We want to sell a 20 ml crimp-top headspace vial to labs that check medicines for leftover solvent and blood for alcohol. They put in a sample, crimp on a cap, heat the vial in an autosampler and draw off the gas with a needle. It's used once, so they get through thousands. Plan on 5 million a year, and aim for 10 cents each leaving the factory.

The samplers fix the outside: 75.5 mm high, give or take 0.5, and 23 mm across, give or take 0.25. Holes are 23.5 mm, and the arm can be 2 mm off centre when it lowers a vial in. The mouth has to take standard 20 mm crimp caps, 7.5 mm deep inside, with a 3 mm rubber septum. That means a flange 19.7 to 20.2 mm across and 3.4 to 3.8 high, a neck of 16.5 at most and a bore of 12.4 to 12.8. Crimper jaws need 3 mm of straight neck under the flange, and the tool presses with about 150 N. Cap and septum weigh 2 g together, and customers buy them separately.

It must hold at least 20 ml to the brim. Ovens run to 200 °C, and some samples are stored at -20 °C. The safety caps vent at 3.5 bar at the latest, so the vial has to hold that. People need to see the sample, and nothing may leach out of the wall or soak into it. Some labs rinse vials with water, ethanol or solvents, or autoclave them first. It should stand by itself on the bench, empty, with or without its cap, and not tip on an 8 degree slope. Keep it under 18 g, because we ship a lot by air.

The designer's answer:

**What the oven and the crimper ask**

The samplers and the crimp cap fix the outside and the mouth. I am free to choose the material, wall, shoulder, base and lip profile.

- **Pressure.** The cap vents at 3.5 bar at the latest. I size for 4.1 bar, 17% above that.
- **Lift on the closure.** Gas acts inside a sealing ring about 15 mm across: 0.35 MPa × π × 7.5² = 62 N, under half the 150 N applied in crimping.
- **Crimping.** The squeeze runs from the lip to the underside of the flange. If all 150 N went down to the bench instead, the neck would carry 150 / (π × (8² − 6.3²)) = 2.0 MPa in compression, which is little for glass. The shoulder and base would also bend, because the neck and the standing ring lie inside the line of the body wall; that is to be tested.
- **Sustained stress.** I allow 7 MPa of tension in annealed borosilicate, because glass weakens under long load and with scuffs.

**The choices that shape the vial**

| Choice | Taken | Alternative | Why it loses |
|---|---|---|---|
| Material | Borosilicate glass 3.3 | Polypropylene | Melts near 160 °C, and takes up solvent vapour |
| | | Soda-lime glass | Expands about 2.7 times as much, so it strains more from freezer to oven; gives up more alkali |
| Wall | 1.2 mm | 1.8 mm | Holds about 19.7 ml and weighs about 21 g; misses both targets |
| Forming | Worked from tube | Blown in a mould | Wall varies and usually has to be nearer 2 mm, which runs into the same two limits |
| Bottom | Flat ring with a 4.5 mm heel | Full hemisphere | Does not stand |
| | | 2 mm heel | At 2 mm off centre it meets the hole's edge at a slope of only 7°, and can sit there |
| Lip | Narrow ring with a bevel outside | Flat flange top | Spreads the crimp force over about ten times the first contact area |

**A wall between capacity and pressure**

With a 23 mm body and a 1.2 mm wall, the inside is 20.6 mm across. The vial holds about 22 ml to the brim. Hoop stress at 4.1 bar is 0.41 × 10.9 / 1.2 = 3.7 MPa.

The hoop does not set the wall; the root of the neck does, because the shoulder bends there. I estimate 6.7 MPa at 4.1 bar, still to be tested. If that stress rose only in proportion as the glass thinned, a 1.0 mm wall would bring it to 8 MPa, past the limit.

The shoulder slopes at 35° instead of lying flat, so it carries part of the pressure along the wall and bends less. Its body corner has a 4.5 mm radius outside and 3.3 mm inside, which keeps the wall at 1.2 mm round the bend. The glass then thickens to 1.7 mm in the neck.

**A bottom that stands, and finds its hole**

The 4.5 mm heel leaves a standing ring 14 mm across outside and about 11 mm inside. With the arm 2 mm off centre, the edge of a 23.5 mm hole meets the heel where it slopes at 38°, so the vial slides in unless friction passes tan 38° = 0.78.

A larger heel costs stability. Empty but capped, the centre of mass is 40.9 mm up and the vial tips at atan(7 / 40.9) = 9.7°. A 6 mm heel would shrink the ring to 11 mm and tip at about 7.7°, under the 8° asked.

Pressure bulges the base outward and puts its outside face in tension, most of all at the centre. Two things protect it:

- **Thickness.** The base is 1.8 mm at the standing ring, up to about 2.2 mm in the heel and 1.5 mm over the raised centre. I estimate 6.4 MPa at the centre at 4.1 bar, to be tested. Bending stress goes with the inverse square of thickness, so 1.2 mm there would give about 6.4 × (1.5 / 1.2)² = 10 MPa.
- **A push-up.** The centre is raised 0.3 mm over a 10 mm circle, so the bench scuffs the ring and not the most strained part of the base.

**A mouth that seals on one ring**

The flange is 20 mm across, the neck 16 mm and the bore 12.6 mm, all inside the crimp standard.

The top of the flange falls away at 30° from a 15.6 mm circle. After rounding, the flat part of the lip is only 0.23 mm wide, at about 15 mm diameter. The septum meets this first, on about 11 mm² of glass, against about 116 mm² for a flat top with rounded edges. Contact spreads as the rubber squeezes, but the pressure stays highest at the ring.

The underside slopes at 10°. Between its rounded edges it lies 3.5 to 3.7 mm below the lip, inside the 3.4 to 3.8 mm allowed. A folded skirt would slide off only if friction fell below tan 10° = 0.18.

With the septum squeezed by 0.6 mm, the skirt reaches 7.5 − 2.4 − 3.4 = 1.7 mm past the flange's edge. That folds into the 2 mm step between flange and neck. The neck ends 8.5 mm below the lip, which leaves 3.7 mm of straight neck between its roundings for the jaws.

**Five million from stock tube**

| Piece | Material | Process | What it asks of the shape |
|---|---|---|---|
| Vial | Borosilicate glass 3.3, clear | Neck, flange and base formed from turning tube in the flame, then annealed | Round about one axis; body keeps the tube's diameter and wall; straight bore, so the forming pin withdraws; rounded edges; gradual changes of thickness |

The cost aim settles this route. The tube already has the right diameter and wall, so only the two ends are worked. There is no body mould, and the lip is finished by the flame, without grinding.

Closing the tube gathers glass at the middle of the base. I allow for a pip there, about 2 mm across and 0.2 mm high on the inside, where it cannot make the vial rock.

**Bought parts and order of work**

The tube is bought to size, 23 × 1.2 mm. Nothing is assembled:

1. Form the mouth on the tube's end.
2. Part the vial from the tube and close the base.
3. Anneal, to take out the stresses left by the flame.
4. Gauge the neck, height and base thickness, then pack.

The lab fills the vial, lays on the septum and cap, and crimps.

**Check against the brief**

| Target | Verdict |
|---|---|
| 75.5 mm high, 23 mm across | Met at nominal; ±0.5 mm on height is held by gauging, ±0.25 mm on diameter must be written into the tube order |
| Crimp neck sizes | Met at nominal: flange 20 mm (19.7 to 20.2) by 3.5 to 3.7 mm (3.4 to 3.8), neck 16 mm (16.5 at most), bore 12.6 mm (12.4 to 12.8) |
| 3 mm of straight neck | Met: 3.7 mm |
| 150 N crimp | To be tested: the neck bears at most 2.0 MPa of direct compression, but bending of the shoulder and base and tightness of the hot seal are open |
| 20 ml to the brim | Met: about 22 ml |
| 3.5 bar | To be tested; estimates scale to 5.7 MPa at the neck root and 5.5 MPa at the base centre, against 7 MPa |
| -20 to 200 °C | Met by the glass, whose strain point is above 500 °C; a quick move from freezer to oven to be tested |
| Enters a 23.5 mm hole 2 mm off centre | To be tested; the heel slopes at 38° where it meets the hole's edge |
| Stands on 8° | Met: 10.9° empty, 9.7° empty and capped |
| Under 18 g | Met: 7.09 cm³ × 2.23 = 15.8 g |
| Clear and inert; rinsing and autoclaving | Met for solvents and alcohol, and for autoclaving at about 121 °C, well under the oven's 200 °C. Missed to the letter for water, which draws a trace of alkali from the glass: open until the buyer says whether that is allowed. Hot strong alkali and hydrofluoric acid would attack it |
| 5 million a year | Suited to tube-forming machines, but output isn't shown: 5,000,000 / 8,760 h = 571 an hour round the clock, for the maker to confirm |
| 10 cents | Not costed; stock tube, no body mould and no grinding serve it, but tube and forming must be priced before release |

The weak spots are the neck root and the base centre, both close to the sustained limit at 4.1 bar. The tube fixes the body wall but not the base, so base thickness depends on the flame work and must be inspected: 1.5 mm at least. The centre is drawn at just that, so `BASE` must grow by the spread of the flame work before release. The standing ring will still scuff, and a tall vial on a 14 mm ring is safer in a rack.

design.py (build123d, millimetres) builds the pieces and their assembly, and ends with product, the parts list, where each made piece names the folder of its shop programs. Its other words: bodies: what moves as one, the first standing still; order: each copy with the way it comes from, and how far; yearly: how many are made in a year; spec: the ratings, loads, sizes and flows of such a product.

FILE: design.py
from math import radians, tan

from build123d import *


# Body: stock tube
HEIGHT = 75.5
BODY_D = 23
WALL = 1.2

# Base: a round heel and a flat standing ring; the push-up keeps the centre, which pressure strains most, off the bench
HEEL_R = 4.5
BASE = 1.8  # glass gathered as the tube closes
PUSH_UP_D = 10
PUSH_UP_H = 0.3
PUSH_UP_R = 10  # blends it into the ring
PIP_D = 2  # left in the middle of the base where the tube closes
PIP_H = 0.2

# Shoulder
NECK_END = 8.5  # below the lip
SHOULDER_ANGLE = 35
SHOULDER_R = 4.5
ROOT_R = 1.2
THROAT_R = 2  # from the bore into the shoulder

# Crimp 20 neck (ND20) with the bevelled headspace top
FLANGE_D = 20
FLANGE_H = 3.6  # from the lip to the middle of the underside
NECK_D = 16
BORE_D = 12.6
LIP_D = 15.6  # the septum seals just inside this ring
LIP_R = 1
BEVEL_ANGLE = 30
UNDERSIDE_ANGLE = 10  # the cap's skirt folds under it
EDGE_R = 0.5

# Use: cap and septum are sold separately
RATED_BAR = 4.1
CRIMP_N = 150
MOUTH = [0, 0, HEIGHT]
WAIST = [0, 0, HEIGHT / 2]


def rise(run, angle):
    return run * tan(radians(angle))


body, flange, neck, bore, lip, push_up, pip = (d / 2 for d in (BODY_D, FLANGE_D, NECK_D, BORE_D, LIP_D, PUSH_UP_D, PIP_D))
room = body - WALL
flange_z = HEIGHT - FLANGE_H - rise(flange - neck, UNDERSIDE_ANGLE) / 2
neck_z = HEIGHT - NECK_END
shoulder_z = neck_z - rise(body - neck, SHOULDER_ANGLE)
room_z = shoulder_z - rise(WALL, (90 - SHOULDER_ANGLE) / 2)

# Half section from the base to the lip: (radius, height, rounding of that corner)
OUTSIDE = [
    (0, PUSH_UP_H, 0),
    (push_up / 2, PUSH_UP_H, PUSH_UP_R),
    (push_up, 0, PUSH_UP_R),
    (body, 0, HEEL_R),
    (body, shoulder_z, SHOULDER_R),
    (neck, neck_z, ROOT_R),
    (neck, flange_z, EDGE_R),
    (flange, flange_z + rise(flange - neck, UNDERSIDE_ANGLE), EDGE_R),
    (flange, HEIGHT - rise(flange - lip, BEVEL_ANGLE), EDGE_R),
    (lip, HEIGHT, LIP_R),
]
INSIDE = [
    (0, BASE + PIP_H, 0),
    (pip / 2, BASE + PIP_H, WALL),
    (pip, BASE, WALL),
    (room, BASE, HEEL_R),
    (room, room_z, SHOULDER_R - WALL),
    (bore, room_z + rise(room - bore, SHOULDER_ANGLE), THROAT_R),
    (bore, HEIGHT, LIP_R),
]


def make_vial():
    corners = OUTSIDE + INSIDE[::-1]
    with BuildPart() as vial:
        with BuildSketch(Plane.XZ) as section:
            Polygon(*[(r, z) for r, z, _ in corners], align=None)
            for r, z, rounding in corners:
                if rounding:
                    fillet(section.vertices().sort_by_distance((r, z, 0))[0], rounding)
        revolve(axis=Axis.Z)
    return vial.part


if __name__ == "__main__":
    assembly = Compound(children=[
        Location((0, 0, 0)) * make_vial(),  # Vial-1
    ])

product = {
    "name": "20 ml crimp headspace vial, round bottom",
    "yearly": 5000000,
    "pieces": {"Vial": {"folder": "vial", "material": "borosilicate glass 3.3", "finish": "clear"}},
    "bodies": {"vial": ["Vial-1"]},
    "order": [{"put": ["Vial-1"]}],
    "spec": {
        "size": [BODY_D, BODY_D, HEIGHT],
        "grams": 16,
        "mates": [["Vial-1", "crimp 20 neck"]],
        "wetted": ["Vial-1"],
        "meets": ["water", "ethanol", "solvents", "autoclave"],
        "range_c": [-60, 230],
        "bar": RATED_BAR,
        "loads": [{"in": "Vial-1", "bar": RATED_BAR}, {"on": "Vial-1", "newtons": CRIMP_N, "way": [0, 0, -1], "at": MOUTH}],
        "acts": [
            {"act": "lift", "mate": "bench", "from": 0, "to": 80, "grip": "Vial-1", "at": WAIST, "by": ["weight"],
             "curve": [[0, 0], [1, 0.16], [80, 0.16]], "source": "worked"},
            {"act": "fill through the mouth", "mate": "serological pipette", "from": 0, "to": 30, "hold": "Vial-1", "at": MOUTH,
             "by": ["nothing: the bore clears the pipette"], "curve": [[0, 0], [30, 0]], "source": "worked"},
            {"act": "lay cap and septum on", "mate": "crimp 20 cap", "from": 0, "to": 4, "hold": "Vial-1", "at": MOUTH,
             "by": ["septum landing on the lip"], "curve": [[0, 0], [3.9, 0.1], [4, 1]], "source": "estimated"},
            {"act": "crimp, and again at 90 degrees", "mate": "crimp 20 cap", "from": 0, "to": 0.6, "hold": "Vial-1", "at": MOUTH,
             "by": ["3 mm septum squeezed by a fifth", "skirt folding under the flange"],
             "curve": [[0, 0], [0.2, 30], [0.4, 80], [0.6, CRIMP_N]], "source": "estimated"},
            # In degrees and N mm: a good crimp does not slip
            {"act": "twist to check the crimp", "mate": "crimp 20 cap", "from": 0, "to": 2, "hold": "Vial-1", "at": MOUTH,
             "by": ["friction of septum and skirt on the glass"], "curve": [[0, 0], [2, 150]], "source": "estimated"},
            # With 10 ml of sample and the closure
            {"act": "tube from hole", "mate": "sampler tray", "from": 0, "to": 30, "grip": "Vial-1", "at": WAIST, "by": ["weight"],
             "curve": [[0, 0], [1, 0.27], [30, 0.27]], "source": "worked"},
            {"act": "decap when cool", "mate": "crimp 20 cap", "from": 0, "to": 4, "hold": "Vial-1", "at": MOUTH,
             "by": ["skirt unfolding over the flange"], "curve": [[0, 0], [0.5, 100], [1.5, 20], [4, 0]], "source": "estimated"},
        ],
    },
}
